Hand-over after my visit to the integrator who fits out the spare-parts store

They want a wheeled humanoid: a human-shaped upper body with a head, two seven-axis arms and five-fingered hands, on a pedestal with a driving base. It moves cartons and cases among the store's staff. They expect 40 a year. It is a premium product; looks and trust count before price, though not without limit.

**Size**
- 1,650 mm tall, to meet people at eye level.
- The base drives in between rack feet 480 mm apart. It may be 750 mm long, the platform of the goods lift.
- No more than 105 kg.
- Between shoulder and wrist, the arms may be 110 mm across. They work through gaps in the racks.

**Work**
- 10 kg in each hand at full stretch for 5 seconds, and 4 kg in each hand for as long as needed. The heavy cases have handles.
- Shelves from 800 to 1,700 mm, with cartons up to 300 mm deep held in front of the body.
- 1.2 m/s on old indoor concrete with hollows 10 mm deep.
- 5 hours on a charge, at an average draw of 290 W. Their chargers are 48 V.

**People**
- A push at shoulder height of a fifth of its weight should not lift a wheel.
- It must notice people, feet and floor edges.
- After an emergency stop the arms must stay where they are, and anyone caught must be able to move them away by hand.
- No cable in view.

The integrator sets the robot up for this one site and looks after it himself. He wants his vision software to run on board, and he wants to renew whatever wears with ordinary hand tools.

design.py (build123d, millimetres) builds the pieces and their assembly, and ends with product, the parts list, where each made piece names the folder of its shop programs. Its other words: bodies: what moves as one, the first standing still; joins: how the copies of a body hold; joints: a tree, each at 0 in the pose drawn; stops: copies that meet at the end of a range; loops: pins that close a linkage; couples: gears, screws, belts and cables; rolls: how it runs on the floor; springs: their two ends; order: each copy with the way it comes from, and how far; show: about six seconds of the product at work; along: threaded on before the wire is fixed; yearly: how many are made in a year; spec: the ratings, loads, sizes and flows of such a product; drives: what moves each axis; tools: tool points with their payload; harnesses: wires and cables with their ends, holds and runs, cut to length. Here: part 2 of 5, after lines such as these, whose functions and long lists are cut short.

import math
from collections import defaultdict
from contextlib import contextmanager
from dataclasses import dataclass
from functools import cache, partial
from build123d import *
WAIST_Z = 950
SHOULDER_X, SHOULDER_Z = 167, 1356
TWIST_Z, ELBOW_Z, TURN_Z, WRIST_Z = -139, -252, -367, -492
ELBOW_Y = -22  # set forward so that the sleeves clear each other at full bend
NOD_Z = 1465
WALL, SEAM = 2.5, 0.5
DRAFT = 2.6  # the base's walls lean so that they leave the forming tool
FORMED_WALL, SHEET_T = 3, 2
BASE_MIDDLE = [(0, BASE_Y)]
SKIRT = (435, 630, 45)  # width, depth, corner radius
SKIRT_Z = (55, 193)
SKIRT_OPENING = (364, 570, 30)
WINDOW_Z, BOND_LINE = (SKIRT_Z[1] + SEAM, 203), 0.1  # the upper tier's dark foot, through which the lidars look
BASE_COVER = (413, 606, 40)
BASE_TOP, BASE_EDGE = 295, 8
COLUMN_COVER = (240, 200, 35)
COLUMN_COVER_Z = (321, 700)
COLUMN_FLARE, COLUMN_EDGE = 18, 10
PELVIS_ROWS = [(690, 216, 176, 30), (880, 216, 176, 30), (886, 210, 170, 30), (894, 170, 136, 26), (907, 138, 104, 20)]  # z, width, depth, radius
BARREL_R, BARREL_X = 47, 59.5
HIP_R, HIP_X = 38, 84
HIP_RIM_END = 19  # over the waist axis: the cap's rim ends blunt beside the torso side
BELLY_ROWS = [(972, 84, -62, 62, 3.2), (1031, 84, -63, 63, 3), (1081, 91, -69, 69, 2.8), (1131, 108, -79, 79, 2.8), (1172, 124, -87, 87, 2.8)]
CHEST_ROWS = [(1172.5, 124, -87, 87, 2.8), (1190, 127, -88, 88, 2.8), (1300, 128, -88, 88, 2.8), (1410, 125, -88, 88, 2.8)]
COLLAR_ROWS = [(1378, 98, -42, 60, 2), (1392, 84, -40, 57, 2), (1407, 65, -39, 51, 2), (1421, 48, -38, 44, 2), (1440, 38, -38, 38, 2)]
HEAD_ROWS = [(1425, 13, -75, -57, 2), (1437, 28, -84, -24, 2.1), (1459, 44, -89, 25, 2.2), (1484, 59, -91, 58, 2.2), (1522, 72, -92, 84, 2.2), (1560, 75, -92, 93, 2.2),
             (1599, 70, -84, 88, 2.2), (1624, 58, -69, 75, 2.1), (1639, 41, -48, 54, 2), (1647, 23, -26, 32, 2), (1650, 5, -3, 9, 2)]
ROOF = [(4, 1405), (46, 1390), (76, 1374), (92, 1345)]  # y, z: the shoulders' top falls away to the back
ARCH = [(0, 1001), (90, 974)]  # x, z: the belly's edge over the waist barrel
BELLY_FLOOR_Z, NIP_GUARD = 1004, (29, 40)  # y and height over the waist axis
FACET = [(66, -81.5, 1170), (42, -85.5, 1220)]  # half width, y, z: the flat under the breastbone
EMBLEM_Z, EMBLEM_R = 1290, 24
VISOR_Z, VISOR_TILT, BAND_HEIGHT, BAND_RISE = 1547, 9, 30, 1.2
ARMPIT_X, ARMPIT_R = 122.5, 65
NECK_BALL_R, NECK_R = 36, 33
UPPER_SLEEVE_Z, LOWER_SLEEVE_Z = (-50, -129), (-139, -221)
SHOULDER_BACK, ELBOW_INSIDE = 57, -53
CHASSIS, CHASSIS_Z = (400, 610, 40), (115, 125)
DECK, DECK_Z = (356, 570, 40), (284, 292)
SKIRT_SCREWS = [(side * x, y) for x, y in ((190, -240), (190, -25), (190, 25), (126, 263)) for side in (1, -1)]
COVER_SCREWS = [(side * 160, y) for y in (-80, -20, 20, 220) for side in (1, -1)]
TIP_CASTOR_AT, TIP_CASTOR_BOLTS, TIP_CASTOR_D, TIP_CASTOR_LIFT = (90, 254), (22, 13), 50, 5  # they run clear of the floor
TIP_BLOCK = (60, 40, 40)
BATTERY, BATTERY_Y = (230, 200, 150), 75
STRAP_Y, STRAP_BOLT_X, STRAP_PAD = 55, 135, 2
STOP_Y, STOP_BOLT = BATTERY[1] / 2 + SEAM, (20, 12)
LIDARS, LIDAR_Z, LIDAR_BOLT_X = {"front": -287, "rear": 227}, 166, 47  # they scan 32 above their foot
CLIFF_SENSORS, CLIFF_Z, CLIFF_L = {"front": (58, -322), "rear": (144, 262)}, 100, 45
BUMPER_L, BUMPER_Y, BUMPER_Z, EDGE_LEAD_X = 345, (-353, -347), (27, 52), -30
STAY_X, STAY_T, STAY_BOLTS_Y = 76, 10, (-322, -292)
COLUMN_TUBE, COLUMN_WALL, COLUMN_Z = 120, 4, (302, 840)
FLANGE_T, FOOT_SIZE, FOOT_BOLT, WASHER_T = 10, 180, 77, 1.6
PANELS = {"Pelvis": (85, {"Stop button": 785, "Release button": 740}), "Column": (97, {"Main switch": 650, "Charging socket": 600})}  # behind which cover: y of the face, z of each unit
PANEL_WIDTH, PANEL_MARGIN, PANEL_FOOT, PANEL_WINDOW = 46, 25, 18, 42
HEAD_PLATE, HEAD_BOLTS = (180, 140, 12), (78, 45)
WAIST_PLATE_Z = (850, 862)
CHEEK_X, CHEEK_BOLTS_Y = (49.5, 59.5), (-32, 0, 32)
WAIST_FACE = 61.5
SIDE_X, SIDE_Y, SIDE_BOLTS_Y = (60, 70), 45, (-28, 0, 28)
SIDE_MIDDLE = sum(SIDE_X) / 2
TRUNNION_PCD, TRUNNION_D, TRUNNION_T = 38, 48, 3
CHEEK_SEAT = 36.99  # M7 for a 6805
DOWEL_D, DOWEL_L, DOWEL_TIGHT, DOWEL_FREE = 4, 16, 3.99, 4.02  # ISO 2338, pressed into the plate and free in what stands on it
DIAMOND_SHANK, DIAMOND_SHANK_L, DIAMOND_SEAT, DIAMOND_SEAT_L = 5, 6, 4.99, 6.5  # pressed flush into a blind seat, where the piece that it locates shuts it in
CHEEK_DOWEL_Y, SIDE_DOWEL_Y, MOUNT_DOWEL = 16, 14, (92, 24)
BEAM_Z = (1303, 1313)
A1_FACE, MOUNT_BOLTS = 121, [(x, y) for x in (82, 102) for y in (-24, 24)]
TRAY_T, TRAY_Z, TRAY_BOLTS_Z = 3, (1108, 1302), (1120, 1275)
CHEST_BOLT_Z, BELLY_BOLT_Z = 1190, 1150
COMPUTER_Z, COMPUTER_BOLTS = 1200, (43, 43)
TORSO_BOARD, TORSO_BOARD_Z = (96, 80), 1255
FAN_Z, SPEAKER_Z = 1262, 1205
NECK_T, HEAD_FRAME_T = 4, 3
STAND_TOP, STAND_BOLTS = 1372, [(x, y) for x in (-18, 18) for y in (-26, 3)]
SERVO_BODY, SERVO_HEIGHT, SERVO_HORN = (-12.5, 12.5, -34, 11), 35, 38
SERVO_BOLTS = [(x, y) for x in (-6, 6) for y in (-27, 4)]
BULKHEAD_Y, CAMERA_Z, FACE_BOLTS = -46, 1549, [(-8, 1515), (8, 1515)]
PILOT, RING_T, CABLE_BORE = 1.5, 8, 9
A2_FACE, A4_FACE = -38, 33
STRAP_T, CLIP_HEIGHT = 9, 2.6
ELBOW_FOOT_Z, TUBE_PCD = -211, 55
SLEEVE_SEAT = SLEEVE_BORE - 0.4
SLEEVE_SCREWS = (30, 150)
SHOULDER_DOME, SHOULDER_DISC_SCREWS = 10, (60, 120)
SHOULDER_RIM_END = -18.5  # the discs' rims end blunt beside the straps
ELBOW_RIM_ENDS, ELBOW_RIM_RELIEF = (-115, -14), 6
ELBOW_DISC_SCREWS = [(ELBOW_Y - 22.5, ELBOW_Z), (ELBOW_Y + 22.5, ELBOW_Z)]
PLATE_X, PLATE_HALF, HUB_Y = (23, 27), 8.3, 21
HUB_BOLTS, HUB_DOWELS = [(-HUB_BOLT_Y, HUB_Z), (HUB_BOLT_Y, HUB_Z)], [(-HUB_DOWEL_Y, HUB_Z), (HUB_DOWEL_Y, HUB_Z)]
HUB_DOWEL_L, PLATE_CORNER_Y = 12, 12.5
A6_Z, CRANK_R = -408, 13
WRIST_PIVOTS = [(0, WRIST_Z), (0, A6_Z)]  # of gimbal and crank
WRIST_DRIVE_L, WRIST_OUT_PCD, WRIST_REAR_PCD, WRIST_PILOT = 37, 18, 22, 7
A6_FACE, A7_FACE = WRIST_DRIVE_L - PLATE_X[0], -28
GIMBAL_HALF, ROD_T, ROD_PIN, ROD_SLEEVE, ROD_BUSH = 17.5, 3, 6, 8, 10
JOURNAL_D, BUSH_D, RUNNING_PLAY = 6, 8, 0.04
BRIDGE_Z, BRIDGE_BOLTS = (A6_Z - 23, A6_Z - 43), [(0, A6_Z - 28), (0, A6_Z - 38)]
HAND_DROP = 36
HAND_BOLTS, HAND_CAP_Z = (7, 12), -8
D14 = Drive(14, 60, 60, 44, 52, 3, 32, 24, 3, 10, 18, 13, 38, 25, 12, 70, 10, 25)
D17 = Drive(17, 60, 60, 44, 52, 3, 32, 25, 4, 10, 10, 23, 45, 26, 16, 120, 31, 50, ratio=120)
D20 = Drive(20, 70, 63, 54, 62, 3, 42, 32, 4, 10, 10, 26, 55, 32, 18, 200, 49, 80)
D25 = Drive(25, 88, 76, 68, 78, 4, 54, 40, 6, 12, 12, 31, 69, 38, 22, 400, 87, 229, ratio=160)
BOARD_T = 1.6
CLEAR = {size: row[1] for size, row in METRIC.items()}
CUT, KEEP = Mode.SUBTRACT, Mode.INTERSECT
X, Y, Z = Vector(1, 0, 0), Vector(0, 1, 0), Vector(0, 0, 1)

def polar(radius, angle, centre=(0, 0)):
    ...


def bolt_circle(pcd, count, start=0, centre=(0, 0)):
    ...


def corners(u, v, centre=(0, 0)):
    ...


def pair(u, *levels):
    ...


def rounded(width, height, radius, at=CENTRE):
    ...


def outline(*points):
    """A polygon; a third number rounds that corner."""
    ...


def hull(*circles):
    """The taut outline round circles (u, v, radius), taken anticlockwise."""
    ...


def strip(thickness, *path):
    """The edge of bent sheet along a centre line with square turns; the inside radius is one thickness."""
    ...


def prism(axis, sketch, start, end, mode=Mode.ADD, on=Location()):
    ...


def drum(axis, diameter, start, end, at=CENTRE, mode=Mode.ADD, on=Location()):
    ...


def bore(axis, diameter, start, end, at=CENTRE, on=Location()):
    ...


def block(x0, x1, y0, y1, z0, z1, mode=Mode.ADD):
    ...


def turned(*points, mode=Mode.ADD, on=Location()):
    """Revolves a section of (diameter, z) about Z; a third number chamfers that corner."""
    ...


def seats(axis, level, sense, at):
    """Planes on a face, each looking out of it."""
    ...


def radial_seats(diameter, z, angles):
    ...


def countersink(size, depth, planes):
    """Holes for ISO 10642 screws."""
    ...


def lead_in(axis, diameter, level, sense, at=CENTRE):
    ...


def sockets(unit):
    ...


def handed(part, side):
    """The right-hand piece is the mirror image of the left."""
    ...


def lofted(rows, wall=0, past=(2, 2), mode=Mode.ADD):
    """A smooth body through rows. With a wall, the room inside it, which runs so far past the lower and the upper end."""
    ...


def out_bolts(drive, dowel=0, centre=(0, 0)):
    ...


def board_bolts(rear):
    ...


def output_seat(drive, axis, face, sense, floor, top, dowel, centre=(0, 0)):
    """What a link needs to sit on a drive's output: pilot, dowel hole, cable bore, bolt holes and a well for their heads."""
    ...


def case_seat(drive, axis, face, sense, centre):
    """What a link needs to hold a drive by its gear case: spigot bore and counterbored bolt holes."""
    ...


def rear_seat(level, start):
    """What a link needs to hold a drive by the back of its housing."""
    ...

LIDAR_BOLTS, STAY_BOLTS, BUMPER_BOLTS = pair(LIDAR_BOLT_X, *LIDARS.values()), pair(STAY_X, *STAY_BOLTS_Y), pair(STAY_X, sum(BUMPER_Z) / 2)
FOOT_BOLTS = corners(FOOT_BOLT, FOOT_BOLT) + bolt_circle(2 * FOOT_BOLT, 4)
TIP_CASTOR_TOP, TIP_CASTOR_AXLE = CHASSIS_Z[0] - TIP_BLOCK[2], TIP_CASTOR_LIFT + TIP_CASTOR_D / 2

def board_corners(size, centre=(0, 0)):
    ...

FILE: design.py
def make_tip_castor_fork():
    top, axle = TIP_CASTOR_TOP, (0, TIP_CASTOR_AXLE)
    with BuildPart() as part:
        prism("X", hull((*axle, 9), (18, top - 3, 0), (-18, top - 3, 0)), -13, 13)
        block(-10, 10, -20, 20, 0, top, CUT)
        prism("Z", rounded(*TIP_BLOCK[:2], 4), top, top - 3)
        drum("X", 8, -13.5, 13.5, [axle])
        bore("Z", CLEAR[6], top, top - 3, corners(*TIP_CASTOR_BOLTS))
    return part.part


def make_tip_castor_block():
    height = TIP_BLOCK[2]
    with BuildPart() as part:
        Box(*TIP_BLOCK)
        bore("Z", CLEAR[6], -height / 2, height / 2, corners(*TIP_CASTOR_BOLTS))
    return part.part


def make_bumper_stay():
    (low, high), top, face, half = BUMPER_Z, CHASSIS_Z[0], BUMPER_Y[1], STAY_T / 2
    front, back = STAY_BOLTS_Y[0] - 12, STAY_BOLTS_Y[1] + 12
    with BuildPart() as part:
        prism("X", outline((face, low), (face + 22, low, 8), (back, top - 18, 8), (back, top), (front, top), (front, high, 3), (face, high)), -half, half)
        bore("Y", 5, face, face + 14, [(0, (low + high) / 2)])
        bore("Z", 5, top, top - 14, [(0, y) for y in STAY_BOLTS_Y])
    return part.part


def make_bumper_bar():
    front, back = BUMPER_Y
    with BuildPart() as part:
        block(-BUMPER_L / 2, BUMPER_L / 2, front, back, *BUMPER_Z)
        countersink(5, back - front, seats("Y", front, -1, BUMPER_BOLTS))
        bore("Y", 9, front, back, [(EDGE_LEAD_X, sum(BUMPER_Z) / 2)])
    return part.part


def make_safety_edge():
    """Feels what lies under the lidars' plane, ahead of the castors."""
    (low, high), foot = BUMPER_Z, BUMPER_Y[0]
    with BuildPart() as part:
        prism("X", outline((foot, low), (foot, high), (foot - 20, high, 10), (foot - 20, low, 10)), -BUMPER_L / 2, BUMPER_L / 2)
    return part.part


def make_cliff_sensor():
    with BuildPart() as part:
        turned((0, 0), (12, 0, 0.5), (12, CLIFF_L, 1), (0, CLIFF_L))
    return part.part


def make_sensor_nut():
    with BuildPart() as part:
        with BuildSketch():
            RegularPolygon(8.5, 6, major_radius=False)
        extrude(amount=4)
        bore("Z", 12, 0, 4)
    return part.part


def make_battery():
    width, depth, height = BATTERY
    with BuildPart() as part:
        prism("Y", rounded(width, height, 6, [(0, height / 2)]), -depth / 2, depth / 2)
        sockets("Battery")
    return part.part


def make_battery_strap():
    side, top, foot = BATTERY[0] / 2 + 1.5, BATTERY[2] + STRAP_PAD + 1, STRAP_BOLT_X + 9
    with BuildPart() as part:
        prism("Y", strip(SHEET_T, (-foot, 1), (-side, 1), (-side, top), (side, top), (side, 1), (foot, 1)), -15, 15)
        bore("Z", CLEAR[5], 0, 2, pair(STRAP_BOLT_X, 0))
    return part.part


def make_strap_pad():
    """3 thick, drawn as the strap squeezes it."""
    with BuildPart() as part:
        block(-15, 15, -15, 15, 0, STRAP_PAD)
    return part.part


def make_battery_stop():
    with BuildPart() as part:
        prism("X", strip(SHEET_T, (1, 20), (1, 1), (19, 1)), -30, 30)
        bore("Z", CLEAR[4], 0, SHEET_T, pair(*STOP_BOLT))
    return part.part


def make_lidar_bracket():
    low, top, foot = CHASSIS_Z[1] + 1, LIDAR_Z - 1, LIDAR_BOLT_X + 8
    with BuildPart() as part:
        prism("Y", strip(SHEET_T, (-foot, low), (-34, low), (-34, top), (34, top), (34, low), (foot, low)), -24, 24)
        bore("Z", CLEAR[4], low - 1, low + 1, pair(LIDAR_BOLT_X, 0))
        bore("Z", CLEAR[3], top - 1, top + 1, pair(20, 0))
    return part.part


def make_lidar():
    with BuildPart() as part:
        prism("Z", rounded(56, 56, 8), 0, 22)
        turned((0, 22), (52, 22), (48, 41, 3), (0, 41))
        bore("Z", 3, 0, 8, pair(20, 0))
        sockets("Lidar")
    return part.part


def make_wheel_driver():
    with BuildPart() as part:
        block(-49, 49, -45, 45, 0, 3)
        block(-38, 38, -45, 45, 3, 32)
        with GridLocations(8, 0, 8, 1):
            block(-2, 2, -45, 45, 27, 32, CUT)
        bore("Z", CLEAR[4], 0, 3, pair(44, 0))
        sockets("Wheel driver")
    return part.part


def make_plain_board(size, pegs=(), props=()):
    with BuildPart() as part:
        prism("Z", rounded(*size, 3), 0, BOARD_T)
        bore("Z", 3.2, 0, BOARD_T, [*board_corners(size), *props])
        if pegs:
            bore("Z", 3, 0, BOARD_T, pegs)
    return part.part


def panel_units(cover):
    return [(0, z) for z in PANELS[cover][1].values()]


def panel_ends(cover, beyond=0):
    levels = PANELS[cover][1].values()
    return min(levels) - PANEL_MARGIN - beyond, max(levels) + PANEL_MARGIN + beyond


def panel_bolts(cover):
    return [(0, z) for z in panel_ends(cover, PANEL_FOOT - 7)]


def make_panel(cover):
    """A hat on the column's back, which brings its switches up to a window in the cover."""
    foot, face = (COLUMN_TUBE + SHEET_T) / 2, PANELS[cover][0] - SHEET_T / 2
    (low, high), (bottom, top) = panel_ends(cover), panel_ends(cover, PANEL_FOOT)
    with BuildPart() as part:
        prism("X", strip(SHEET_T, (foot, bottom), (foot, low), (face, low), (face, high), (foot, high), (foot, top)), -PANEL_WIDTH / 2, PANEL_WIDTH / 2)
        bore("Y", CLEAR[4], foot - 1, foot + 1, panel_bolts(cover))
        bore("Y", 22.4, face - 1, face + 1, panel_units(cover))  # IEC 60947-5-1 mounting holes
    return part.part


def make_panel_unit(kind):
    with BuildPart() as part:
        turned((0, -32), (20, -32), (20, -12), (22, -12), (22, 0), (29, 0), (29, 6, 1), (0, 6))
        if kind == "Stop button":
            turned((0, 6), (18, 6), (18, 14), (40, 14), (40, 25, 5), (0, 25))
        elif kind == "Release button":
            drum("Z", 22, 6, 9)
        elif kind == "Main switch":
            prism("Z", rounded(7, 26, 2), 6, 20)
        else:
            bore("Z", 16, 6, -8)
    return part.part


# ---------------------------------------------------------------- Column, waist and torso frame

CHEEK_BOLTS = pair(sum(CHEEK_X) / 2, *CHEEK_BOLTS_Y)
CHEEK_DOWELS, SIDE_DOWELS, MOUNT_DOWELS = (pair(x, -y, y) for x, y in ((sum(CHEEK_X) / 2, CHEEK_DOWEL_Y), (SIDE_MIDDLE, SIDE_DOWEL_Y), MOUNT_DOWEL))
FAN_BOLTS, SPEAKER_BOLTS = [(-20, FAN_Z - 20), (20, FAN_Z + 20), (20, FAN_Z - 20), (-20, FAN_Z + 20)], pair(23, SPEAKER_Z)


def front_and_back(at):
    return [p for p in at if p[1] < 0], [p for p in at if p[1] > 0]


def pin_seats(face, far, at):
    """A through hole for each round dowel in front, and a blind seat for each diamond pin behind."""
    front, back = front_and_back(at)
    bore("Z", DOWEL_TIGHT, face, far, front)
    bore("Z", DIAMOND_SEAT, face, face + math.copysign(DIAMOND_SEAT_L, far - face), back)


def make_column_tube():
    with BuildPart() as part:
        prism("Z", rounded(COLUMN_TUBE, COLUMN_TUBE, 6), *COLUMN_Z)
        prism("Z", rounded(COLUMN_TUBE - 2 * COLUMN_WALL, COLUMN_TUBE - 2 * COLUMN_WALL, 2), *COLUMN_Z, CUT)
        for cover in PANELS:
            bore("Y", 4, COLUMN_TUBE / 2, COLUMN_TUBE / 2 - COLUMN_WALL, SHELLS[cover].mounts + panel_bolts(cover))
            bore("Y", 25, COLUMN_TUBE / 2, COLUMN_TUBE / 2 - COLUMN_WALL, panel_units(cover))
    return part.part


def make_column_foot():
    with BuildPart() as part:
        prism("Z", rounded(FOOT_SIZE, FOOT_SIZE, 12), 0, FLANGE_T)
        prism("Z", rounded(104, 104, 15), 0, FLANGE_T, CUT)
        bore("Z", CLEAR[8], 0, FLANGE_T, FOOT_BOLTS)
    return part.part


def make_column_head():
    with BuildPart() as part:
        prism("Z", rounded(*HEAD_PLATE), 0, FLANGE_T)
        prism("Z", rounded(114, 104, 8), 0, FLANGE_T, CUT)
        bore("Z", 8, 0, FLANGE_T, corners(*HEAD_BOLTS))
    return part.part


def make_waist_plate():
    with BuildPart() as part:
        prism("Z", rounded(*HEAD_PLATE), *WAIST_PLATE_Z)
        prism("Z", rounded(44, 90, 12, [(-22, 0)]), *WAIST_PLATE_Z, CUT)
        bore("Z", CLEAR[8], *WAIST_PLATE_Z, corners(*HEAD_BOLTS))
        countersink(6, WAIST_PLATE_Z[1] - WAIST_PLATE_Z[0], seats("Z", WAIST_PLATE_Z[0], -1, CHEEK_BOLTS))
        pin_seats(*WAIST_PLATE_Z[::-1], CHEEK_DOWELS)
    return part.part


def make_waist_cheek(driven):
    """The left cheek holds the gear, the right one the 6805 bearing."""
    radius, foot, axis = D25.case_d / 2, WAIST_PLATE_Z[1], (0, WAIST_Z)
    with BuildPart() as part:
        prism("X", hull((*axis, radius), (-radius, foot, 0), (radius, foot, 0)), *CHEEK_X)
        bore("Z", 6, foot, foot + 17, CHEEK_BOLTS[::2])
        bore("Z", DOWEL_FREE, foot, foot + DOWEL_L / 2 + 2, CHEEK_DOWELS[::2])
        if driven:
            case_seat(D25, "X", WAIST_FACE, 1, axis)
        else:
            bore("X", 33, *CHEEK_X, [axis])
            bore("X", CHEEK_SEAT, CHEEK_X[1], CHEEK_X[1] - 7, [axis])
            lead_in("X", CHEEK_SEAT, CHEEK_X[1], 1, [axis])
    return part.part


def make_trunnion():
    """Hollow, for the trunk cable; its flange is sunk into the torso side, which leaves the cable room to turn."""
    shoulder = CHEEK_X[1] - SIDE_X[1] + TRUNNION_T
    with BuildPart() as part:
        turned((18, shoulder - 7.5, 1), (24.98, shoulder - 7.5, 0.5), (24.98, shoulder), (27.96, shoulder, 0.3), (27.96, 0), (TRUNNION_D, 0), (TRUNNION_D, TRUNNION_T, 0.3),
               (18, TRUNNION_T, 2))
        bore("Z", CLEAR[4], 0, TRUNNION_T, bolt_circle(TRUNNION_PCD, 4, 45))
    return part.part


def make_torso_side(driven):
    top, axis = BEAM_Z[0], (0, WAIST_Z)
    with BuildPart() as part:
        prism("X", outline((-31, WAIST_Z), (31, WAIST_Z), (31, 1050, 30), (SIDE_Y, 1100, 30), (SIDE_Y, top), (-SIDE_Y, top), (-SIDE_Y, 1100, 30), (-31, 1050, 30)), *SIDE_X)
        drum("X", 62, *SIDE_X, [axis])
        prism("X", hull((0, 1058, 12), (0, 1150, 22)), *SIDE_X, CUT)
        bore("X", 46, *SIDE_X, [(0, FAN_Z)])
        bore("X", 30, *SIDE_X, [(0, SPEAKER_Z)])
        bore("X", 3, *SIDE_X, FAN_BOLTS + SPEAKER_BOLTS + HIP_SCREWS)
        bore("Z", 6, top, top - 14, [(SIDE_MIDDLE, y) for y in SIDE_BOLTS_Y])
        bore("Z", DOWEL_FREE, top, top - DOWEL_L / 2 - 2, SIDE_DOWELS[::2])
        for edge in (-SIDE_Y, SIDE_Y):
            bore("Y", 4, edge, edge - math.copysign(12, edge), [(SIDE_MIDDLE, z) for z in (*TRAY_BOLTS_Z, CHEST_BOLT_Z, BELLY_BOLT_Z)])
        if driven:
            output_seat(D25, "X", WAIST_FACE, 1, SIDE_X[1] - WAIST_FACE, SIDE_X[1] - WAIST_FACE, 270, axis)
        else:
            bore("X", 28, *SIDE_X, [axis])
            bore("X", TRUNNION_D + 0.5, SIDE_X[1], SIDE_X[1] - TRUNNION_T, [axis])
            bore("X", 4, *SIDE_X, bolt_circle(TRUNNION_PCD, 4, 45, axis))
    return part.part


def make_shoulder_beam():
    with BuildPart() as part:
        prism("Z", rounded(2 * (A1_FACE - 3), 76, 8), *BEAM_Z)
        prism("Z", rounded(26, 18, 6, [(0, 19)]), *BEAM_Z, CUT)  # camera cable
        bore("Z", CLEAR[6], *BEAM_Z, pair(SIDE_MIDDLE, *SIDE_BOLTS_Y))
        bore("Z", CLEAR[5], *BEAM_Z, [hole for x, y in MOUNT_BOLTS for hole in pair(x, y)])
        bore("Z", 4, *BEAM_Z, STAND_BOLTS)
        pin_seats(*BEAM_Z, SIDE_DOWELS)
        pin_seats(*BEAM_Z[::-1], MOUNT_DOWELS)
    return part.part


def make_shoulder_mount():
    radius, foot, outer = D20.case_d / 2, BEAM_Z[1], A1_FACE - 2
    with BuildPart() as part:
        prism("X", hull((0, SHOULDER_Z, radius), (-radius, foot, 0), (radius, foot, 0)), outer - RING_T, outer)
        block(74, outer, -radius, radius, foot, foot + 7.5)
        case_seat(D20, "X", A1_FACE, 1, (0, SHOULDER_Z))
        bore("Z", 5, foot, foot + 7.5, MOUNT_BOLTS)
        bore("Z", DOWEL_FREE, foot, foot + 7.5, MOUNT_DOWELS[::2])
    return part.part


def tray_blank():
    prism("Y", rounded(2 * SIDE_X[1] + 4, TRAY_Z[1] - TRAY_Z[0], 6, [(0, sum(TRAY_Z) / 2)]), 0, TRAY_T)
    bore("Y", CLEAR[4], 0, TRAY_T, pair(SIDE_MIDDLE, *TRAY_BOLTS_Z))


def make_computer_tray():
    with BuildPart() as part:
        tray_blank()
        bore("Y", CLEAR[3], 0, TRAY_T, corners(*COMPUTER_BOLTS, (0, COMPUTER_Z)))
        prism("Y", rounded(64, 64, 10, [(0, COMPUTER_Z)]), 0, TRAY_T, CUT)
        bore("Y", 3, 0, TRAY_T, pair(24, EMBLEM_Z))
    return part.part


def make_board_tray():
    with BuildPart() as part:
        tray_blank()
        bore("Y", CLEAR[4], 0, TRAY_T, pair(SIDE_MIDDLE, CHEST_BOLT_Z, BELLY_BOLT_Z))
        bore("Y", 3, 0, TRAY_T, board_corners(TORSO_BOARD, (0, TORSO_BOARD_Z)))
        prism("Y", rounded(96, 80, 10, [(0, 1160)]), 0, TRAY_T, CUT)  # cable window
    return part.part


def make_computer():
    """Jetson AGX Orin with carrier and cooler."""
    with BuildPart() as part:
        prism("Z", rounded(110, 110, 10), 0, 72)
        with GridLocations(0, 8, 1, 11):
            block(-55, 55, -2, 2, 66, 72, CUT)
        bore("Z", 3, 0, 8, corners(*COMPUTER_BOLTS))
        sockets("Computer")
    return part.part


def make_fan():
    with BuildPart() as part:
        prism("Z", rounded(50, 50, 4), 0, 10)
        bore("Z", 47, 0, 10)
        drum("Z", 22, 0, 10)
        with PolarLocations(17, 7):
            block(-7, 7, -0.6, 0.6, 1, 9)
        bore("Z", CLEAR[3], 0, 10, corners(20, 20))
    return part.part


def make_speaker():
    with BuildPart() as part:
        prism("Z", rounded(54, 38, 12), 0, 2)
        turned((0, -9), (22, -9), (28, 0), (36, 0), (36, 5), (32, 5), (10, 2.5), (0, 3.5))
        bore("Z", CLEAR[3], 0, 2, pair(23, 0))
    return part.part


def make_emblem_lamp():
    with BuildPart() as part:
        prism("Z", rounded(56, 28, 4), 0, 2)
        turned((0, 2), (22, 2), (40, 30), (37, 30), (18, 5), (0, 5))
        bore("Z", CLEAR[3], 0, 2, pair(24, 0))
    return part.part


# ---------------------------------------------------------------- Neck and head frame

YAW_Z = STAND_TOP + SERVO_HORN
NOD_SERVO_X = -18
NECK_COVER_SCREWS = [(-18, -6), (-18, 6)]


def make_neck_servo():
    with BuildPart() as part:
        block(*SERVO_BODY, 0, SERVO_HEIGHT)
        fillet(part.edges().filter_by(Axis.Z), 3)
        bore("Z", 8.1, SERVO_HEIGHT, SERVO_HEIGHT - 10)
        bore("Z", 3, 0, 6, SERVO_BOLTS)
        sockets("Neck servo")
    return part.part


def make_neck_horn():
    with BuildPart() as part:
        drum("Z", 8, SERVO_HEIGHT - 10, SERVO_HORN)
        drum("Z", 20, SERVO_HEIGHT + 0.1, SERVO_HORN)
        bore("Z", 2, SERVO_HEIGHT, SERVO_HORN, bolt_circle(14, 4, 45))
    return part.part


def make_neck_plate():
    sheet = STAND_TOP - NECK_T, STAND_TOP
    with BuildPart() as part:
        prism("Z", rounded(52, 45, 5, [(0, sum(SERVO_BODY[2:]) / 2)]), *sheet)
        bore("Z", CLEAR[4], *sheet, STAND_BOLTS)
        bore("Z", CLEAR[3], *sheet, SERVO_BOLTS)
    return part.part


def make_neck_bracket():
    leg, foot, top = NOD_SERVO_X + SERVO_HORN, YAW_Z + NECK_T, NOD_Z + 10
    with BuildPart() as part:
        prism("Y", outline((-23, YAW_Z), (leg + NECK_T, YAW_Z, 2), (leg + NECK_T, top), (leg, top), (leg, foot, 6.5), (-23, foot)), -11, 11)
        bore("Z", CLEAR[2], YAW_Z, foot, bolt_circle(14, 4, 45))
        bore("Z", 3, YAW_Z, foot, NECK_COVER_SCREWS)
        bore("X", CLEAR[2], leg, leg + NECK_T, bolt_circle(14, 4, 45, (0, NOD_Z)))
    return part.part


def make_head_frame():
    """A leg on the nodding servo, and a bulkhead for the camera and the face."""
    leg, sheet = (NOD_SERVO_X - HEAD_FRAME_T, NOD_SERVO_X), (BULKHEAD_Y, BULKHEAD_Y + HEAD_FRAME_T)
    x, y = sum(leg) / 2, sum(sheet) / 2
    with BuildPart() as part:
        prism("Z", strip(HEAD_FRAME_T, (x, 13), (x, y), (30, y)), 1505, 1525)
        prism("X", outline((-13, NOD_Z - 10, 4), (13, NOD_Z - 10, 4), (13, 1505), (-13, 1505)), *leg)
        prism("Y", outline((-10, 1525), (30, 1525), (30, 1560, 4), (-30, 1560, 4), (-30, 1532, 4), (-10, 1532, 2)), *sheet)
        bore("X", CLEAR[3], *leg, [(u, NOD_Z - v) for u, v in SERVO_BOLTS])
        bore("Y", CLEAR[3], *sheet, pair(22.5, CAMERA_Z) + FACE_BOLTS)
        prism("Y", rounded(18, 11, 2, [(0, CAMERA_Z)]), *sheet, CUT)
    return part.part


def make_camera():
    with BuildPart() as part:
        prism("Y", rounded(90, 25, 10), 0, -25)
        bore("Y", 3, 0, -6, pair(22.5, 0))
        bore("Y", 9, -24, -25, pair(25, 0) + pair(10, 0))
        sockets("Camera")
    return part.part


# ---------------------------------------------------------------- Covers of base, column, torso and head


def tub(size, bottom, top, wall):
    width, depth, radius = size
    with BuildPart() as part:
        extrude(Plane.XY.offset(bottom) * rounded(width - 2 * wall, depth - 2 * wall, radius - wall, BASE_MIDDLE), top - wall - bottom, taper=DRAFT)
        fillet(part.edges().group_by(Axis.Z)[-1], BASE_EDGE - wall)
    return part.part


def skirt_body(wall=0):
    return tub(SKIRT, *SKIRT_Z, wall)


def base_cover_body(wall=0):
    """The upper tier, with the flared foot of the column rising from it."""
    (width, depth, radius), top = COLUMN_COVER, BASE_TOP - wall
    with BuildPart() as part:
        add(tub(BASE_COVER, WINDOW_Z[1], BASE_TOP, wall))
        extrude(Plane.XY.offset(top) * rounded(width + 2 - 2 * wall, depth + 2 - 2 * wall, radius + 1 - wall), 35, taper=DRAFT)
        fillet([e for e in part.edges().filter_by_position(Axis.Z, top - 0.1, top + 0.1) if abs(e.center().X) < width * 0.6 and abs(e.center().Y) < depth * 0.6], COLUMN_FLARE + wall)
        fillet(part.edges().group_by(Axis.Z)[-1], BASE_EDGE - wall)
    return part.part


def keep_half(back):
    """Both tiers part beside the column: the back halves come off for the battery, the front halves for the fuses"""
    sense = 1 if back else -1
    block(-SKIRT[0], SKIRT[0], sense * SEAM / 2, -sense * SKIRT[1], 0, COLUMN_COVER_Z[1], CUT)


def make_skirt(back):
    with BuildPart() as part:
        add(skirt_body())
        add(skirt_body(FORMED_WALL), mode=CUT)
        prism("Z", rounded(*SKIRT_OPENING, BASE_MIDDLE), *SKIRT_Z, CUT)
        bore("Z", 6.6, *SKIRT_Z, SKIRT_SCREWS)
        keep_half(back)
    return part.part


def make_base_cover(back):
    with BuildPart() as part:
        add(base_cover_body())
        add(base_cover_body(FORMED_WALL), mode=CUT)
        split(bisect_by=Plane.XY.offset(COLUMN_COVER_Z[0] - SEAM), keep=Keep.BOTTOM)
        bore("Z", 6.6, DECK_Z[0], BASE_TOP, COVER_SCREWS)
        keep_half(back)
    return part.part


def make_lidar_window(back):
    """A strip that is black to the eye and clear to infrared, cemented under the base cover's edge."""
    width, depth, radius = BASE_COVER
    with BuildPart() as part:
        for wall, mode in ((0, Mode.ADD), (FORMED_WALL, CUT)):
            prism("Z", rounded(width - 2 * wall, depth - 2 * wall, radius - wall, BASE_MIDDLE), WINDOW_Z[0], WINDOW_Z[1] - BOND_LINE, mode)
        keep_half(back)
    return part.part


@cache
def column_body(wall=0):
    (width, depth, radius), (bottom, top) = COLUMN_COVER, COLUMN_COVER_Z
    with BuildPart() as part:
        prism("Z", rounded(width - 2 * wall, depth - 2 * wall, radius - wall), bottom - wall, top - wall)
        fillet(part.edges().group_by(Axis.Z)[-1], COLUMN_EDGE - wall)
        if wall:
            _, width, depth, radius = PELVIS_ROWS[0]
            prism("Z", rounded(width + 2 * SEAM, depth + 2 * SEAM, radius + SEAM), top - 2 * wall, top + 1)
    return part.part


@cache
def pelvis_body(wall=0):
    """The block under the waist, its sloping top and the barrel round the waist drive."""
    radius, end = BARREL_R - wall, BARREL_X + wall
    with BuildPart() as part:
        loft([Plane.XY.offset(z - wall) * rounded(width - 2 * wall, depth - 2 * wall, corner - wall) for z, width, depth, corner in PELVIS_ROWS], ruled=True)
        prism("X", hull((0, WAIST_Z, radius), (-radius, 890, 0), (radius, 890, 0)), -end, end)
    return part.part


@cache
def belly_body(wall=0):
    (_, crown), (reach, spring) = ARCH
    with BuildPart() as part:
        lofted(BELLY_ROWS, wall)
        if wall:  # a floor keeps fingers out; its slots let the cooling air in
            floor = BELLY_FLOOR_Z, BELLY_FLOOR_Z + wall
            with BuildPart(mode=CUT):
                block(-100, 100, -80, 80, *floor)
                prism("Z", rounded(12, 64, 0.8, pair(SIDE_MIDDLE, 0)), *floor, CUT)
                prism("Z", rounded(18, 20, 4, pair(SIDE_X[1] + 3.5, 0)), *floor, CUT)
                prism("Z", rounded(80, 5, 2, [(0, side * y) for side in (1, -1) for y in (6, 14, 22, 38, 46)]), *floor, CUT)
        else:
            with BuildSketch(Plane.XZ):
                with BuildLine():
                    ThreePointArc((-reach, spring), (0, crown), (reach, spring))
                    Polyline((reach, spring), (reach, WAIST_Z), (-reach, WAIST_Z), (-reach, spring))
                make_face()
            extrude(amount=100, both=True, mode=CUT)
            bore("X", 2 * (HIP_R + SEAM), -100, 100, [(0, WAIST_Z)])
    return part.part


@cache
def chest_body(wall=0):
    flat, *slope, low = [(y - wall * lean, z - wall * math.sqrt(1 - lean**2)) for (y, z), lean in zip(ROOF, (0, 0.4, 0.7, 1))]
    with BuildPart() as part:
        lofted(CHEST_ROWS, wall)
        with BuildSketch(Plane.YZ):
            with BuildLine():
                Line((0, flat[1]), flat)
                Spline(flat, *slope, low, tangents=[(1, 0), (0.3, -1)])
                Polyline(low, (low[0], 1100), (0, 1100))
                mirror(about=Plane.YZ)
            make_face()
        extrude(amount=140, both=True, mode=KEEP)
        lofted(COLLAR_ROWS, wall, past=(0, 3))
        for side in (1, -1):
            bore("X", 2 * (ARMPIT_R + wall), side * (ARMPIT_X - wall), side * 140, [(0, SHOULDER_Z)])
        loft([Plane.XY.offset(z + way * wall) * outline((-half - wall, y + wall), (-half - wall - 12, -95), (half + wall + 12, -95), (half + wall, y + wall))
              for (half, y, z), way in zip(FACET, (-1, 1))], mode=CUT)
    return part.part

@cache
def head_body(wall=0):
    with BuildPart() as part:
        lofted(HEAD_ROWS, wall, past=(0, 0))
    return part.part


@dataclass(frozen=True)
class Clamshell:
    """A cover in two halves. The back is screwed to the frame at mounts, and to the front at seams"""

    body: object
    seams: list
    mounts: list
    frame_y: float


SHELLS = {
    "Pelvis": Clamshell(pelvis_body, pair(101.5, 730, 825), pair(40, 770), COLUMN_TUBE / 2),
    "Column": Clamshell(column_body, pair(113.5, 360, 660), pair(40, 380, 640), COLUMN_TUBE / 2),
    "Belly": Clamshell(belly_body, pair(40, 1020) + pair(102, 1158), pair(SIDE_MIDDLE, BELLY_BOLT_Z), SIDE_Y + TRAY_T),
    "Chest": Clamshell(chest_body, pair(113, 1200, 1290), pair(SIDE_MIDDLE, CHEST_BOLT_Z), SIDE_Y + TRAY_T),
}
HEAD_SHELL = Clamshell(head_body, pair(60, 1524), [], 0)
SEAT_T = 3
HIP_SCREWS = pair(23, WAIST_Z + 22)


def half_shell(shell, back, posts=(), posts_y=0):
    """One half with its screw bosses; the bosses meet across the seam."""
    sense = 1 if back else -1
    with BuildPart() as room:
        add(shell.body(WALL))
        bore("Y", 9, -120, 120, shell.seams)
        if posts:
            bore("Y", 12, posts_y, sense * 120, posts)
    add(shell.body())
    add(room.part, mode=CUT)
    block(-150, 150, sense * SEAM / 2, -sense * 150, 0, 1700, CUT)
    drum("Y", 7, 0, sense, shell.seams)
    if back:
        bore("Y", 3.3, 0, SEAT_T, shell.seams)
        bore("Y", 6.2, SEAT_T, 120, shell.seams)
    else:
        bore("Y", 2.3, 0, -13, shell.seams)


def body_shell(name, back):
    shell = SHELLS[name]
    half_shell(shell, back, shell.mounts if back else (), shell.frame_y)
    if back:
        bore("Y", CLEAR[4], shell.frame_y, shell.frame_y + SEAT_T, shell.mounts)
        bore("Y", 8.4, shell.frame_y + SEAT_T, 120, shell.mounts)


def make_shell(name, back):
    with BuildPart() as part:
        body_shell(name, back)
        if back and name in PANELS:
            prism("Y", hull(*[(*at, PANEL_WINDOW / 2) for at in panel_units(name)]), COLUMN_TUBE / 2, 120, CUT)  # for the switches
        if name == "Belly":  # a rib sweeps close over the waist barrel, so that no finger is drawn in
            sense, (y, height) = 1 if back else -1, NIP_GUARD
            block(2 - SIDE_X[0], SIDE_X[0] - 2, sense * y, sense * (y + WALL), WAIST_Z + height, BELLY_FLOOR_Z + 1)
    return part.part


def emblem(radius):
    return outline(*[(*polar(radius, 90 + 60 * i, (0, EMBLEM_Z)), 4) for i in range(6)])


LENS_Y = (-88, -85)


def make_chest(back):
    with BuildPart() as part:
        body_shell("Chest", back)
        for side in (1, -1):
            bore("X", 56, side * 110, side * 130, [(0, SHOULDER_Z)])
        if back:
            prism("Y", rounded(26, 4, 1.9, pair(88, *range(1200, 1290, 12))), 40, 100, CUT)  # vents for fans and speakers
        else:
            prism("Y", emblem(EMBLEM_R + 3), LENS_Y[0] + 1.5, LENS_Y[1] + 2)
            prism("Y", emblem(EMBLEM_R + 0.3), LENS_Y[0] - 2, LENS_Y[1], CUT)
            prism("Y", emblem(EMBLEM_R - 3), LENS_Y[1], LENS_Y[1] + 2, CUT)
    return part.part


def make_emblem_lens():
    with BuildPart() as part:
        prism("Y", emblem(EMBLEM_R), *LENS_Y)
    return part.part


def make_hip_cap():
    """Closes each end of the waist barrel and turns with the torso."""
    axis = [(0, WAIST_Z)]
    with BuildPart() as part:
        drum("X", 2 * HIP_R, SIDE_X[0] + 1, HIP_X, axis)
        fillet(part.edges().sort_by(Axis.X)[-1], 3)
        bore("X", 2 * (HIP_R - 2), SIDE_X[0], HIP_X - 2, axis)
        block(SIDE_X[0], SIDE_X[1] + SEAM, -31.5, 31.5, WAIST_Z, WAIST_Z + 40, CUT)
        block(SIDE_X[0], SIDE_X[1] + SEAM, -HIP_R, HIP_R, WAIST_Z + HIP_RIM_END, WAIST_Z + 40, CUT)
        block(SIDE_X[0], HIP_X - 2, -12, 12, WAIST_Z, WAIST_Z + 40, CUT)  # cable way
        drum("X", 9, SIDE_X[1], HIP_X - 1, HIP_SCREWS)
        bore("X", CLEAR[3], SIDE_X[1], HIP_X, HIP_SCREWS)
        bore("X", 6.2, SIDE_X[1] + SEAT_T, HIP_X, HIP_SCREWS)
    return part.part


def above_brow(low, high, mode):
    """A slab on the visor's lower edge, which rises toward the ears."""
    prism("Z", rounded(220, 300, 10), low, high, mode, on=Pos(0, 0, VISOR_Z) * Rot(VISOR_TILT, 0, 0))


def neck_opening():
    """Room for the neck's ball, and for its stem through the whole nod."""
    with Locations((0, 0, NOD_Z)):
        Sphere(NECK_BALL_R + 2, rotation=(0, 0, 45), mode=CUT)
    for nod in (-30, -5, 20):
        bore("Z", 2 * NECK_R + 6, -8, -70, on=Pos(0, 0, NOD_Z) * Rot(nod, 0, 0) * Rot(0, 0, 45))
    prism("Z", hull((9, 0, 40), (-9, 0, 40)), -12, -80, CUT, on=Pos(0, 0, NOD_Z) * Rot(-30, 0, 0))  # the jaw passes the collar
    prism("X", outline((-24, NOD_Z - 3), (-24, NOD_Z - 15), (30, NOD_Z - 15), (30, NOD_Z + 3)), -60, 60, CUT)


def make_face_shell():
    with BuildPart() as part:
        half_shell(HEAD_SHELL, False, FACE_BOLTS, BULKHEAD_Y)
        above_brow(0, 150, CUT)
        bore("Y", 2.3, BULKHEAD_Y, BULKHEAD_Y - 14, FACE_BOLTS)
        neck_opening()
    return part.part


def make_skull():
    with BuildPart() as part:
        half_shell(HEAD_SHELL, True)
        neck_opening()
    return part.part


def make_visor():
    """Tinted brow, with a raised band in front of the camera."""
    with BuildPart() as part:
        add(head_body(-BAND_RISE))
        above_brow(-5, BAND_HEIGHT, KEEP)
        add(head_body())
        add(head_body(WALL), mode=CUT)
        block(-100, 100, -120, -SEAM / 2, VISOR_Z - 30, 1700, KEEP)
        above_brow(0, 150, KEEP)
    return part.part


def make_neck_cover():
    """A stem that turns inside the collar, and a ball over which the head nods."""
    bottom, top = YAW_Z + NECK_T, NOD_Z + 12
    with BuildPart() as part:
        for wall, mode in ((0, Mode.ADD), (2, CUT)):
            with Locations((0, 0, NOD_Z)):
                Sphere(NECK_BALL_R - wall, mode=mode)
            drum("Z", 2 * (NECK_R - wall), bottom + 16, NOD_Z - 10, mode=mode)
        split(bisect_by=Plane.XY.offset(top), keep=Keep.BOTTOM)
        block(-40, 40, -40, 40, bottom, bottom + 16, CUT)
        block(-31.5, -28.5, -10, 10, bottom, bottom + 24)
        block(-31.5, -13, -10, 10, bottom, bottom + SEAT_T)
        bore("Z", CLEAR[3], bottom, bottom + SEAT_T, NECK_COVER_SCREWS)
        bore("X", 4.5, 25, 40, bolt_circle(14, 4, 45, (0, NOD_Z)))  # for the driver
    return part.part


# ---------------------------------------------------------------- Arm links, drawn for the left arm about the shoulder's centre

ELBOW = (ELBOW_Y, ELBOW_Z)
A1_SEAT = A1_FACE - SHOULDER_X
A3_BACK, A5_BACK = TWIST_Z + D17.board_z, TURN_Z + D14.board_z
ELBOW_DOWEL, ELBOW_SLOT, ARM_SLOT = 120, (29, 41), (-38, -52)
SHOULDER_FOOT = -D20.case_d / 2 - SEAM
SHOULDER_DISC_SEATS = [Plane((x, A2_FACE - 4, z), z_dir=(x, 0, z)) for x, z in (polar(D20.case_d / 2 - 2.5, angle) for angle in SHOULDER_DISC_SCREWS)]
CUFF_SCREWS = pair(9, A5_BACK + 3)
CUFF_OUTSIDE = A4_FACE + STRAP_T + 2
CUFF_WEB_TOP = A5_BACK + 5  # the web behind the strap ends where it is still 1.5 thick
CUFF_LAND, CUFF_LAND_Z = (30, 72), -300.5  # half axes and foot of the oval that leaves a land of 1.2 inside the front notch


def elbow_way(reach):
    """A point of the cable way that leads from the elbow's axis to the forearm."""
    return polar(reach, ELBOW_DOWEL + 180, ELBOW)


def shoulder_outline(wall=0):
    """The barrel, drawn out toward the chest."""
    return hull((0, 0, D20.case_d / 2 - wall), (A1_SEAT + 3.5 + wall, 27 - wall, 0), (A1_SEAT + 3.5 + wall, wall - 27, 0))


def elbow_outline(wall=0):
    """The barrel, drawn out toward the back of the upper arm."""
    return hull((*ELBOW, D17.case_d / 2 - wall), (25 - wall, LOWER_SLEEVE_Z[1], 0), (wall - 27.5, LOWER_SLEEVE_Z[1], 0))


def upper_strap_outline(more=0):
    return hull((0, 0, 30 + more), (-22 - more, A3_BACK - PILOT, 0), (22 + more, A3_BACK - PILOT, 0))


def forearm_strap_outline(more=0):
    return hull((*ELBOW, 26 + more), (-16 - 1.3 * more, A5_BACK - PILOT, 0), (16 + more, A5_BACK - PILOT, 0))


def make_shoulder_bracket():
    """From the A1 output to the A2 gear case."""
    front, top = A2_FACE + 2, SHOULDER_FOOT
    with BuildPart() as part:
        prism("Y", hull((0, 0, D20.case_d / 2), (top, 27, 0), (top, -27, 0)), front, front + RING_T)
        prism("X", hull((0, 0, 27), (front, 27, 0), (front, -27, 0)), A1_SEAT + 3.5, top)
        drum("X", 52, A1_SEAT - PILOT, top)
        output_seat(D20, "X", A1_SEAT, 1, 4, top - A1_SEAT, 180)
        block(A1_SEAT + 5, top, 0, 30, -4.5, 4.5, CUT)  # cable way
        case_seat(D20, "Y", A2_FACE, -1, (0, 0))
    return part.part


def make_arm_bracket():
    """From the A2 output to the back of the A3 housing"""
    inner, outer, low = A2_FACE + PILOT, A2_FACE - STRAP_T, A3_BACK - PILOT
    with BuildPart() as part:
        prism("Y", upper_strap_outline(), inner, outer)
        prism("Z", outline((-23.2, inner), (23.2, inner), (23.2, 0), (-23.2, 0)), low, A3_BACK + RING_T)
        drum("Z", SLEEVE_SEAT, low, A3_BACK + RING_T)
        fillet(part.edges().filter_by(Axis.Z).filter_by_position(Axis.Y, -26, -23), 5.5)
        output_seat(D20, "Y", A2_FACE, -1, 4, STRAP_T, 90)
        prism("Y", hull((0, 0, 4.5), (0, ARM_SLOT[1], 4.5)), A2_FACE - 4, outer, CUT)  # cable way
        prism("Y", hull(*[(0, z, 4.5) for z in ARM_SLOT]), inner, outer, CUT)
        for plane in SHOULDER_DISC_SEATS:
            bore("Z", 2, 0, -9.5, on=plane.location)
        rear_seat(A3_BACK, 0)
        for plane in radial_seats(SLEEVE_SEAT, A3_BACK + RING_T / 2, SLEEVE_SCREWS):
            bore("Z", 3, 0, -8, on=plane.location)
    return part.part


def make_arm_tube():
    """From the A3 output to the elbow yoke"""
    rim, floor, flange = TWIST_Z + PILOT, TWIST_Z - 4, ELBOW_FOOT_Z + 6
    with BuildPart() as part:
        turned((13, TWIST_Z), (13, floor), (37, floor), (37, ELBOW_FOOT_Z - PILOT), (41.96, ELBOW_FOOT_Z - PILOT, 0.3), (41.96, ELBOW_FOOT_Z), (65, ELBOW_FOOT_Z, 0.3), (65, flange, 0.3),
               (43, flange), (43, rim, 0.5), (D17.out_d, rim, 0.3), (D17.out_d, TWIST_Z))
        bore("Z", CLEAR[4], TWIST_Z, floor, out_bolts(D17, 90))
        bore("Z", 2.6, TWIST_Z, floor, [(0, D17.out_pcd / 2)])
        bore("Z", CLEAR[4], ELBOW_FOOT_Z, flange, bolt_circle(TUBE_PCD, 6, 30))
    return part.part


def make_elbow_yoke(side):
    foot = LOWER_SLEEVE_Z[1]
    with BuildPart() as part:
        drum("Z", SLEEVE_SEAT, ELBOW_FOOT_Z, foot)
        prism("X", elbow_outline(), A4_FACE - 2, A4_FACE - D17.neck)
        case_seat(D17, "X", A4_FACE, 1, ELBOW)
        bore("Z", 37, ELBOW_FOOT_Z, foot)
        bore("Z", 42, ELBOW_FOOT_Z, ELBOW_FOOT_Z - 2)
        lead_in("Z", 42, ELBOW_FOOT_Z, 1)
        bore("Z", 4, ELBOW_FOOT_Z, ELBOW_FOOT_Z - 9, bolt_circle(TUBE_PCD, 6, 30))
        for plane in radial_seats(SLEEVE_SEAT, ELBOW_FOOT_Z - 5, (60, 120)):
            bore("Z", 3, 0, -8, on=plane.location)
    return handed(part.part, side)


def make_forearm_bracket(side):
    """From the A4 output to the back of the A5 housing"""
    inner, outer, low = A4_FACE - PILOT, A4_FACE + STRAP_T, A5_BACK - PILOT
    with BuildPart() as part:
        prism("X", forearm_strap_outline(), inner, outer)
        prism("Z", hull((0, 0, 31), (inner, -23.6, 0), (inner, 16, 0)), low, A5_BACK + RING_T)
        output_seat(D17, "X", A4_FACE, 1, 4, STRAP_T, ELBOW_DOWEL, ELBOW)
        prism("X", hull((*ELBOW, 4), (*elbow_way(ELBOW_SLOT[1]), 4)), A4_FACE + 4, outer, CUT)  # cable way
        prism("X", hull(*[(*elbow_way(reach), 4) for reach in ELBOW_SLOT]), inner, outer, CUT)
        bore("X", 2, inner, outer, ELBOW_DISC_SCREWS)
        bore("X", 3, outer, outer - 8, CUFF_SCREWS)
        rear_seat(A5_BACK, 30)
    return handed(part.part, side)


def make_forearm_hub():
    """Sits on the A5 output, between the two forearm plates. Two dowels on each side take a plate's moment; the screws only hold it on"""
    top, bottom = TURN_Z - 5, TURN_Z - 15
    with BuildPart() as part:
        prism("Z", rounded(2 * PLATE_X[0], 2 * HUB_Y, 7), top, bottom)
        drum("Z", 37, TURN_Z + PILOT, top)
        output_seat(D14, "Z", TURN_Z, -1, 4, 15, 90)
        bore("X", 3, PLATE_X[0], -PLATE_X[0], HUB_BOLTS)
        bore("X", DOWEL_TIGHT, PLATE_X[0], -PLATE_X[0], HUB_DOWELS)
        bore("Y", 3, HUB_Y, 15, [(0, HUB_BOLTS[0][1])])
    return part.part


def make_forearm_plate():
    inner, outer = PLATE_X
    with BuildPart() as part:
        prism("X", hull((0, WRIST_Z + 32, PLATE_HALF), (10, A6_Z - 8, 3), (PLATE_CORNER_Y, TURN_Z - 8, 3), (-PLATE_CORNER_Y, TURN_Z - 8, 3), (-10, A6_Z - 8, 3)), inner, outer)
        prism("X", hull((0, WRIST_Z, PLATE_HALF), (0, A6_Z, PLATE_HALF)), inner, outer)
        bore("X", BUSH_D, inner, outer, WRIST_PIVOTS)
        lead_in("X", BUSH_D, outer, 1, WRIST_PIVOTS)
        bore("X", DOWEL_FREE, inner, outer, HUB_DOWELS)
        countersink(3, outer - inner, seats("X", outer, 1, HUB_BOLTS + BRIDGE_BOLTS + bolt_circle(WRIST_REAR_PCD, 4, 45, (0, A6_Z))))
    return part.part


def make_forearm_bridge():
    """Ties the two plates into a frame, and leaves the middle to the cable"""
    end, inside = PLATE_X[0], 14.5
    with BuildPart() as part:
        prism("Z", outline((-end, -9), (-14, -18, 4), (14, -18, 4), (end, -9), (end, 4), (inside, 4, 1), (inside, -12, 6.5), (-inside, -12, 6.5), (-inside, 4, 1), (-end, 4)), *BRIDGE_Z)
        bore("X", 3, -end, end, BRIDGE_BOLTS)
    return part.part


def make_wrist_actuator():
    """Size 11 gear in front, motor and driver behind, with a bus socket on each side and one in the back"""
    with BuildPart() as part:
        turned((26.1, 3), (40, 3, 1), (40, 17.5, 1), (29.96, 17.5), (29.96, WRIST_DRIVE_L, 0.5), (0, WRIST_DRIVE_L), (0, 9), (26.1, 9))
        prism("Z", hull((-22, 0, 6), (-15, -8, 0), (-15, 8, 0)), 3, 17.5)  # the brake's solenoid and spring pin
        bore("Z", 3, WRIST_DRIVE_L, WRIST_DRIVE_L - 7, bolt_circle(WRIST_REAR_PCD, 4, 45))
        sockets("Wrist actuator")
    return part.part


def make_wrist_output():
    with BuildPart() as part:
        drum("Z", 26, 0, 9)
        bore("Z", WRIST_PILOT, 0, 3)
        lead_in("Z", WRIST_PILOT, 0, -1)
        bore("Z", 3, 0, 7.5, bolt_circle(WRIST_OUT_PCD, 4, 45))
    return part.part


def rod_pin(axis, face, sense):
    """A spigot for the hardened sleeve on which the rod's bush runs"""
    end = face + sense * ROD_T
    drum(axis, ROD_PIN - 0.02, face, end, [(CRANK_R, 0)])
    bore(axis, 4, end, end - sense * 8.5, [(CRANK_R, 0)])


def make_wrist_crank():
    """Its journal runs in the outer forearm plate, close beside the rod, so that the rod's pull stays in the plane of the plates"""
    thickness = GIMBAL_HALF - A6_FACE
    with BuildPart() as part:
        prism("Z", hull((0, 0, 13.5), (CRANK_R, 0, 5.5)), 0, thickness)
        rod_pin("Z", thickness, 1)
        drum("Z", BUSH_D, thickness, PLATE_X[0] - A6_FACE - 0.3)
        drum("Z", JOURNAL_D - RUNNING_PLAY, thickness, PLATE_X[1] - A6_FACE)
        drum("Z", WRIST_PILOT - RUNNING_PLAY, 0, -PILOT)
        countersink(3, thickness, seats("Z", thickness, 1, bolt_circle(WRIST_OUT_PCD, 4, 45)))
    return part.part


def make_two_eyes(span, width, eye, hole, thickness):
    """A flat link."""
    eyes = [(0, 0), (span, 0)]
    with BuildPart() as part:
        with BuildSketch():
            Rectangle(span, width, align=(Align.MIN, Align.CENTER))
            with Locations(*eyes):
                Circle(eye / 2)
            fillet([corner for corner in vertices() if abs(corner.Y) > 0.1], eye / 4)
        extrude(amount=thickness)
        bore("Z", hole, 0, thickness, eyes)
    return part.part


def make_wrist_rod():
    return make_two_eyes(A6_Z - WRIST_Z, 9, 13.5, ROD_BUSH, ROD_T)


def make_gimbal():
    """Cups the A7 actuator and rocks between the forearm plates; drawn about the wrist's centre."""
    front, floor, back = -10, A7_FACE + WRIST_DRIVE_L, 16.7
    with BuildPart() as part:
        prism("Y", rounded(2 * GIMBAL_HALF, 2 * GIMBAL_HALF, 10), front, back)
        for side in (1, -1):
            drum("X", BUSH_D, side * GIMBAL_HALF, side * (PLATE_X[0] - 0.1))
            drum("X", JOURNAL_D - RUNNING_PLAY, side * GIMBAL_HALF, side * PLATE_X[1])
            rod_pin("X", side * GIMBAL_HALF, side)
        bore("Y", 30, front, floor)
        lead_in("Y", 30, front, -1)
        bore("Y", 13, floor, back)
        block(-6.5, 6.5, front, 1, 0, GIMBAL_HALF, CUT)  # way for the plug
        bore("Y", CLEAR[3], floor, back, bolt_circle(WRIST_REAR_PCD, 4, 45))
        bore("Y", 6, floor + 4, back, bolt_circle(WRIST_REAR_PCD, 4, 45))
    return part.part


def make_hand_bracket():
    """From the A7 output to the top of the hand; drawn about the wrist's centre."""
    outer, foot = A7_FACE - 5, -HAND_DROP
    with BuildPart() as part:
        prism("Y", hull((0, 0, 17.5), (-13, foot + 5, 0), (13, foot + 5, 0)), A7_FACE, outer)
        prism("Z", outline((-13, outer), (13, outer), (13, 18, 4), (-13, 18, 4)), foot, foot + 5)
        bore("Y", WRIST_PILOT, A7_FACE, outer)
        countersink(3, 5, seats("Y", outer, -1, bolt_circle(WRIST_OUT_PCD, 4, 45)))
        bore("Z", 12, foot, foot + 5)
        countersink(3, 5, seats("Z", foot + 5, 1, corners(*HAND_BOLTS)))
    return part.part


# ---------------------------------------------------------------- Arm covers


def drive_frame(origin, backward, leads):
    """A drive's own axes: from its output face backward, with its inlet plug toward leads."""
    return Plane(origin, x_dir=-leads, z_dir=backward).location


def cap_posts(drive, frame, end):
    """The cap's three posts stand on the driver board and share its screws"""
    top = drive.board_z + BOARD_T
    drum("Z", 5, top, top + 2, board_bolts(drive.rear), on=frame)
    drum("Z", 6.6, top + 1, end - 1, board_bolts(drive.rear), on=frame)
    bore("Z", CLEAR[2], top, end, board_bolts(drive.rear), on=frame)
    bore("Z", 4.3, top + 2, end, board_bolts(drive.rear), on=frame)


def make_shoulder_cap():
    front = A2_FACE + D20.neck + SEAM
    with BuildPart() as part:
        prism("Y", shoulder_outline(), front, SHOULDER_BACK)
        fillet(part.faces().sort_by(Axis.Y)[-1].edges(), 3)
        prism("Y", shoulder_outline(1.8), front, SHOULDER_BACK - 2, CUT)
        block(-16, 40, front, A2_FACE + D20.gear_end + 15 + SEAM, -40, 40, CUT)
        bore("Y", D20.case_d + 0.6, front, A2_FACE + D20.gear_end + 15 + SEAM)
        prism("X", hull((0, 0, 27.4), (front, 27.4, 0), (front, -27.4, 0)), A1_SEAT, -D20.case_d / 2, CUT)
        block(A1_SEAT, -D20.case_d / 2, front, 10, -40, 40, CUT)
        cap_posts(D20, drive_frame((0, A2_FACE, 0), Y, -X), SHOULDER_BACK - A2_FACE)
    return part.part


def make_elbow_cap(side):
    start, top, housing = A4_FACE - D17.neck - SEAM, LOWER_SLEEVE_Z[1] - SEAM, A4_FACE - D17.board_z - SEAM
    with BuildPart() as part:
        prism("X", elbow_outline(), start, ELBOW_INSIDE)
        block(-60, 40, -60, 40, top, top + 5, CUT)
        fillet(part.faces().sort_by(Axis.X)[0].edges(), 2.5)
        with BuildPart(mode=CUT):
            prism("X", elbow_outline(1.8), start, ELBOW_INSIDE + 1.8)
            block(-60, -22, -60, 40, top - 1.6, top + 5, CUT)
        bore("X", D17.case_d + 0.6, start, housing, [ELBOW])
        block(start, housing, -60, ELBOW_Y + 10, -300, top, CUT)
        block(start, housing, -60, 40, -300, ELBOW_Z - 3, CUT)
        cap_posts(D17, drive_frame((A4_FACE, *ELBOW), -X, Y) * Rot(0, 0, 45 - 45 * side), A4_FACE - ELBOW_INSIDE)
    return handed(part.part, side)


def make_shoulder_disc():
    """A dome over the A2 output's screws and the cable that leaves it."""
    radius, rim, seat = D20.case_d / 2, A2_FACE + 1, A2_FACE - STRAP_T
    with BuildPart() as part:
        with BuildSketch():
            with BuildLine():
                Polyline((0, seat - SHOULDER_DOME), (0, rim), (radius, rim), (radius, seat - 3))
                TangentArc((0, seat - SHOULDER_DOME), (radius, seat - 3), tangent=(1, 0))
            make_face()
            fillet(vertices().sort_by_distance((radius, seat - 3))[0], 4)
        revolve(axis=Axis.Y)
        prism("Y", upper_strap_outline(0.3), rim, seat, CUT, on=Pos(0, 0, -0.3))
        block(-radius, radius, rim, seat, -radius, SHOULDER_RIM_END, CUT)
        bore("Y", 38, seat, seat - 5)
        for plane in SHOULDER_DISC_SEATS:  # screwed from above
            bore("Z", CLEAR[2], 0, -3, on=plane.location)
            bore("Z", 4.3, 0, 3, on=plane.location)
    return part.part


def make_elbow_disc(side):
    """Hides the A4 output's screws and the cable that leaves it."""
    rim, seat = A4_FACE - 1, A4_FACE + STRAP_T
    with BuildPart() as part:
        drum("X", D17.case_d - 2 * SEAM, rim, seat + 4, [ELBOW])
        fillet(part.edges().sort_by(Axis.X)[-1], 3)
        prism("X", forearm_strap_outline(0.3), rim, seat, CUT)
        bore("X", ELBOW_RIM_RELIEF, rim, seat, [polar(D17.case_d / 2 - SEAM, angle, ELBOW) for angle in ELBOW_RIM_ENDS])
        bore("X", 38, seat, seat + 2.5, [ELBOW])
        bore("X", CLEAR[2], seat, seat + 4, ELBOW_DISC_SCREWS)
        bore("X", 4.3, seat + 1.8, seat + 4, ELBOW_DISC_SCREWS)
    return handed(part.part, side)
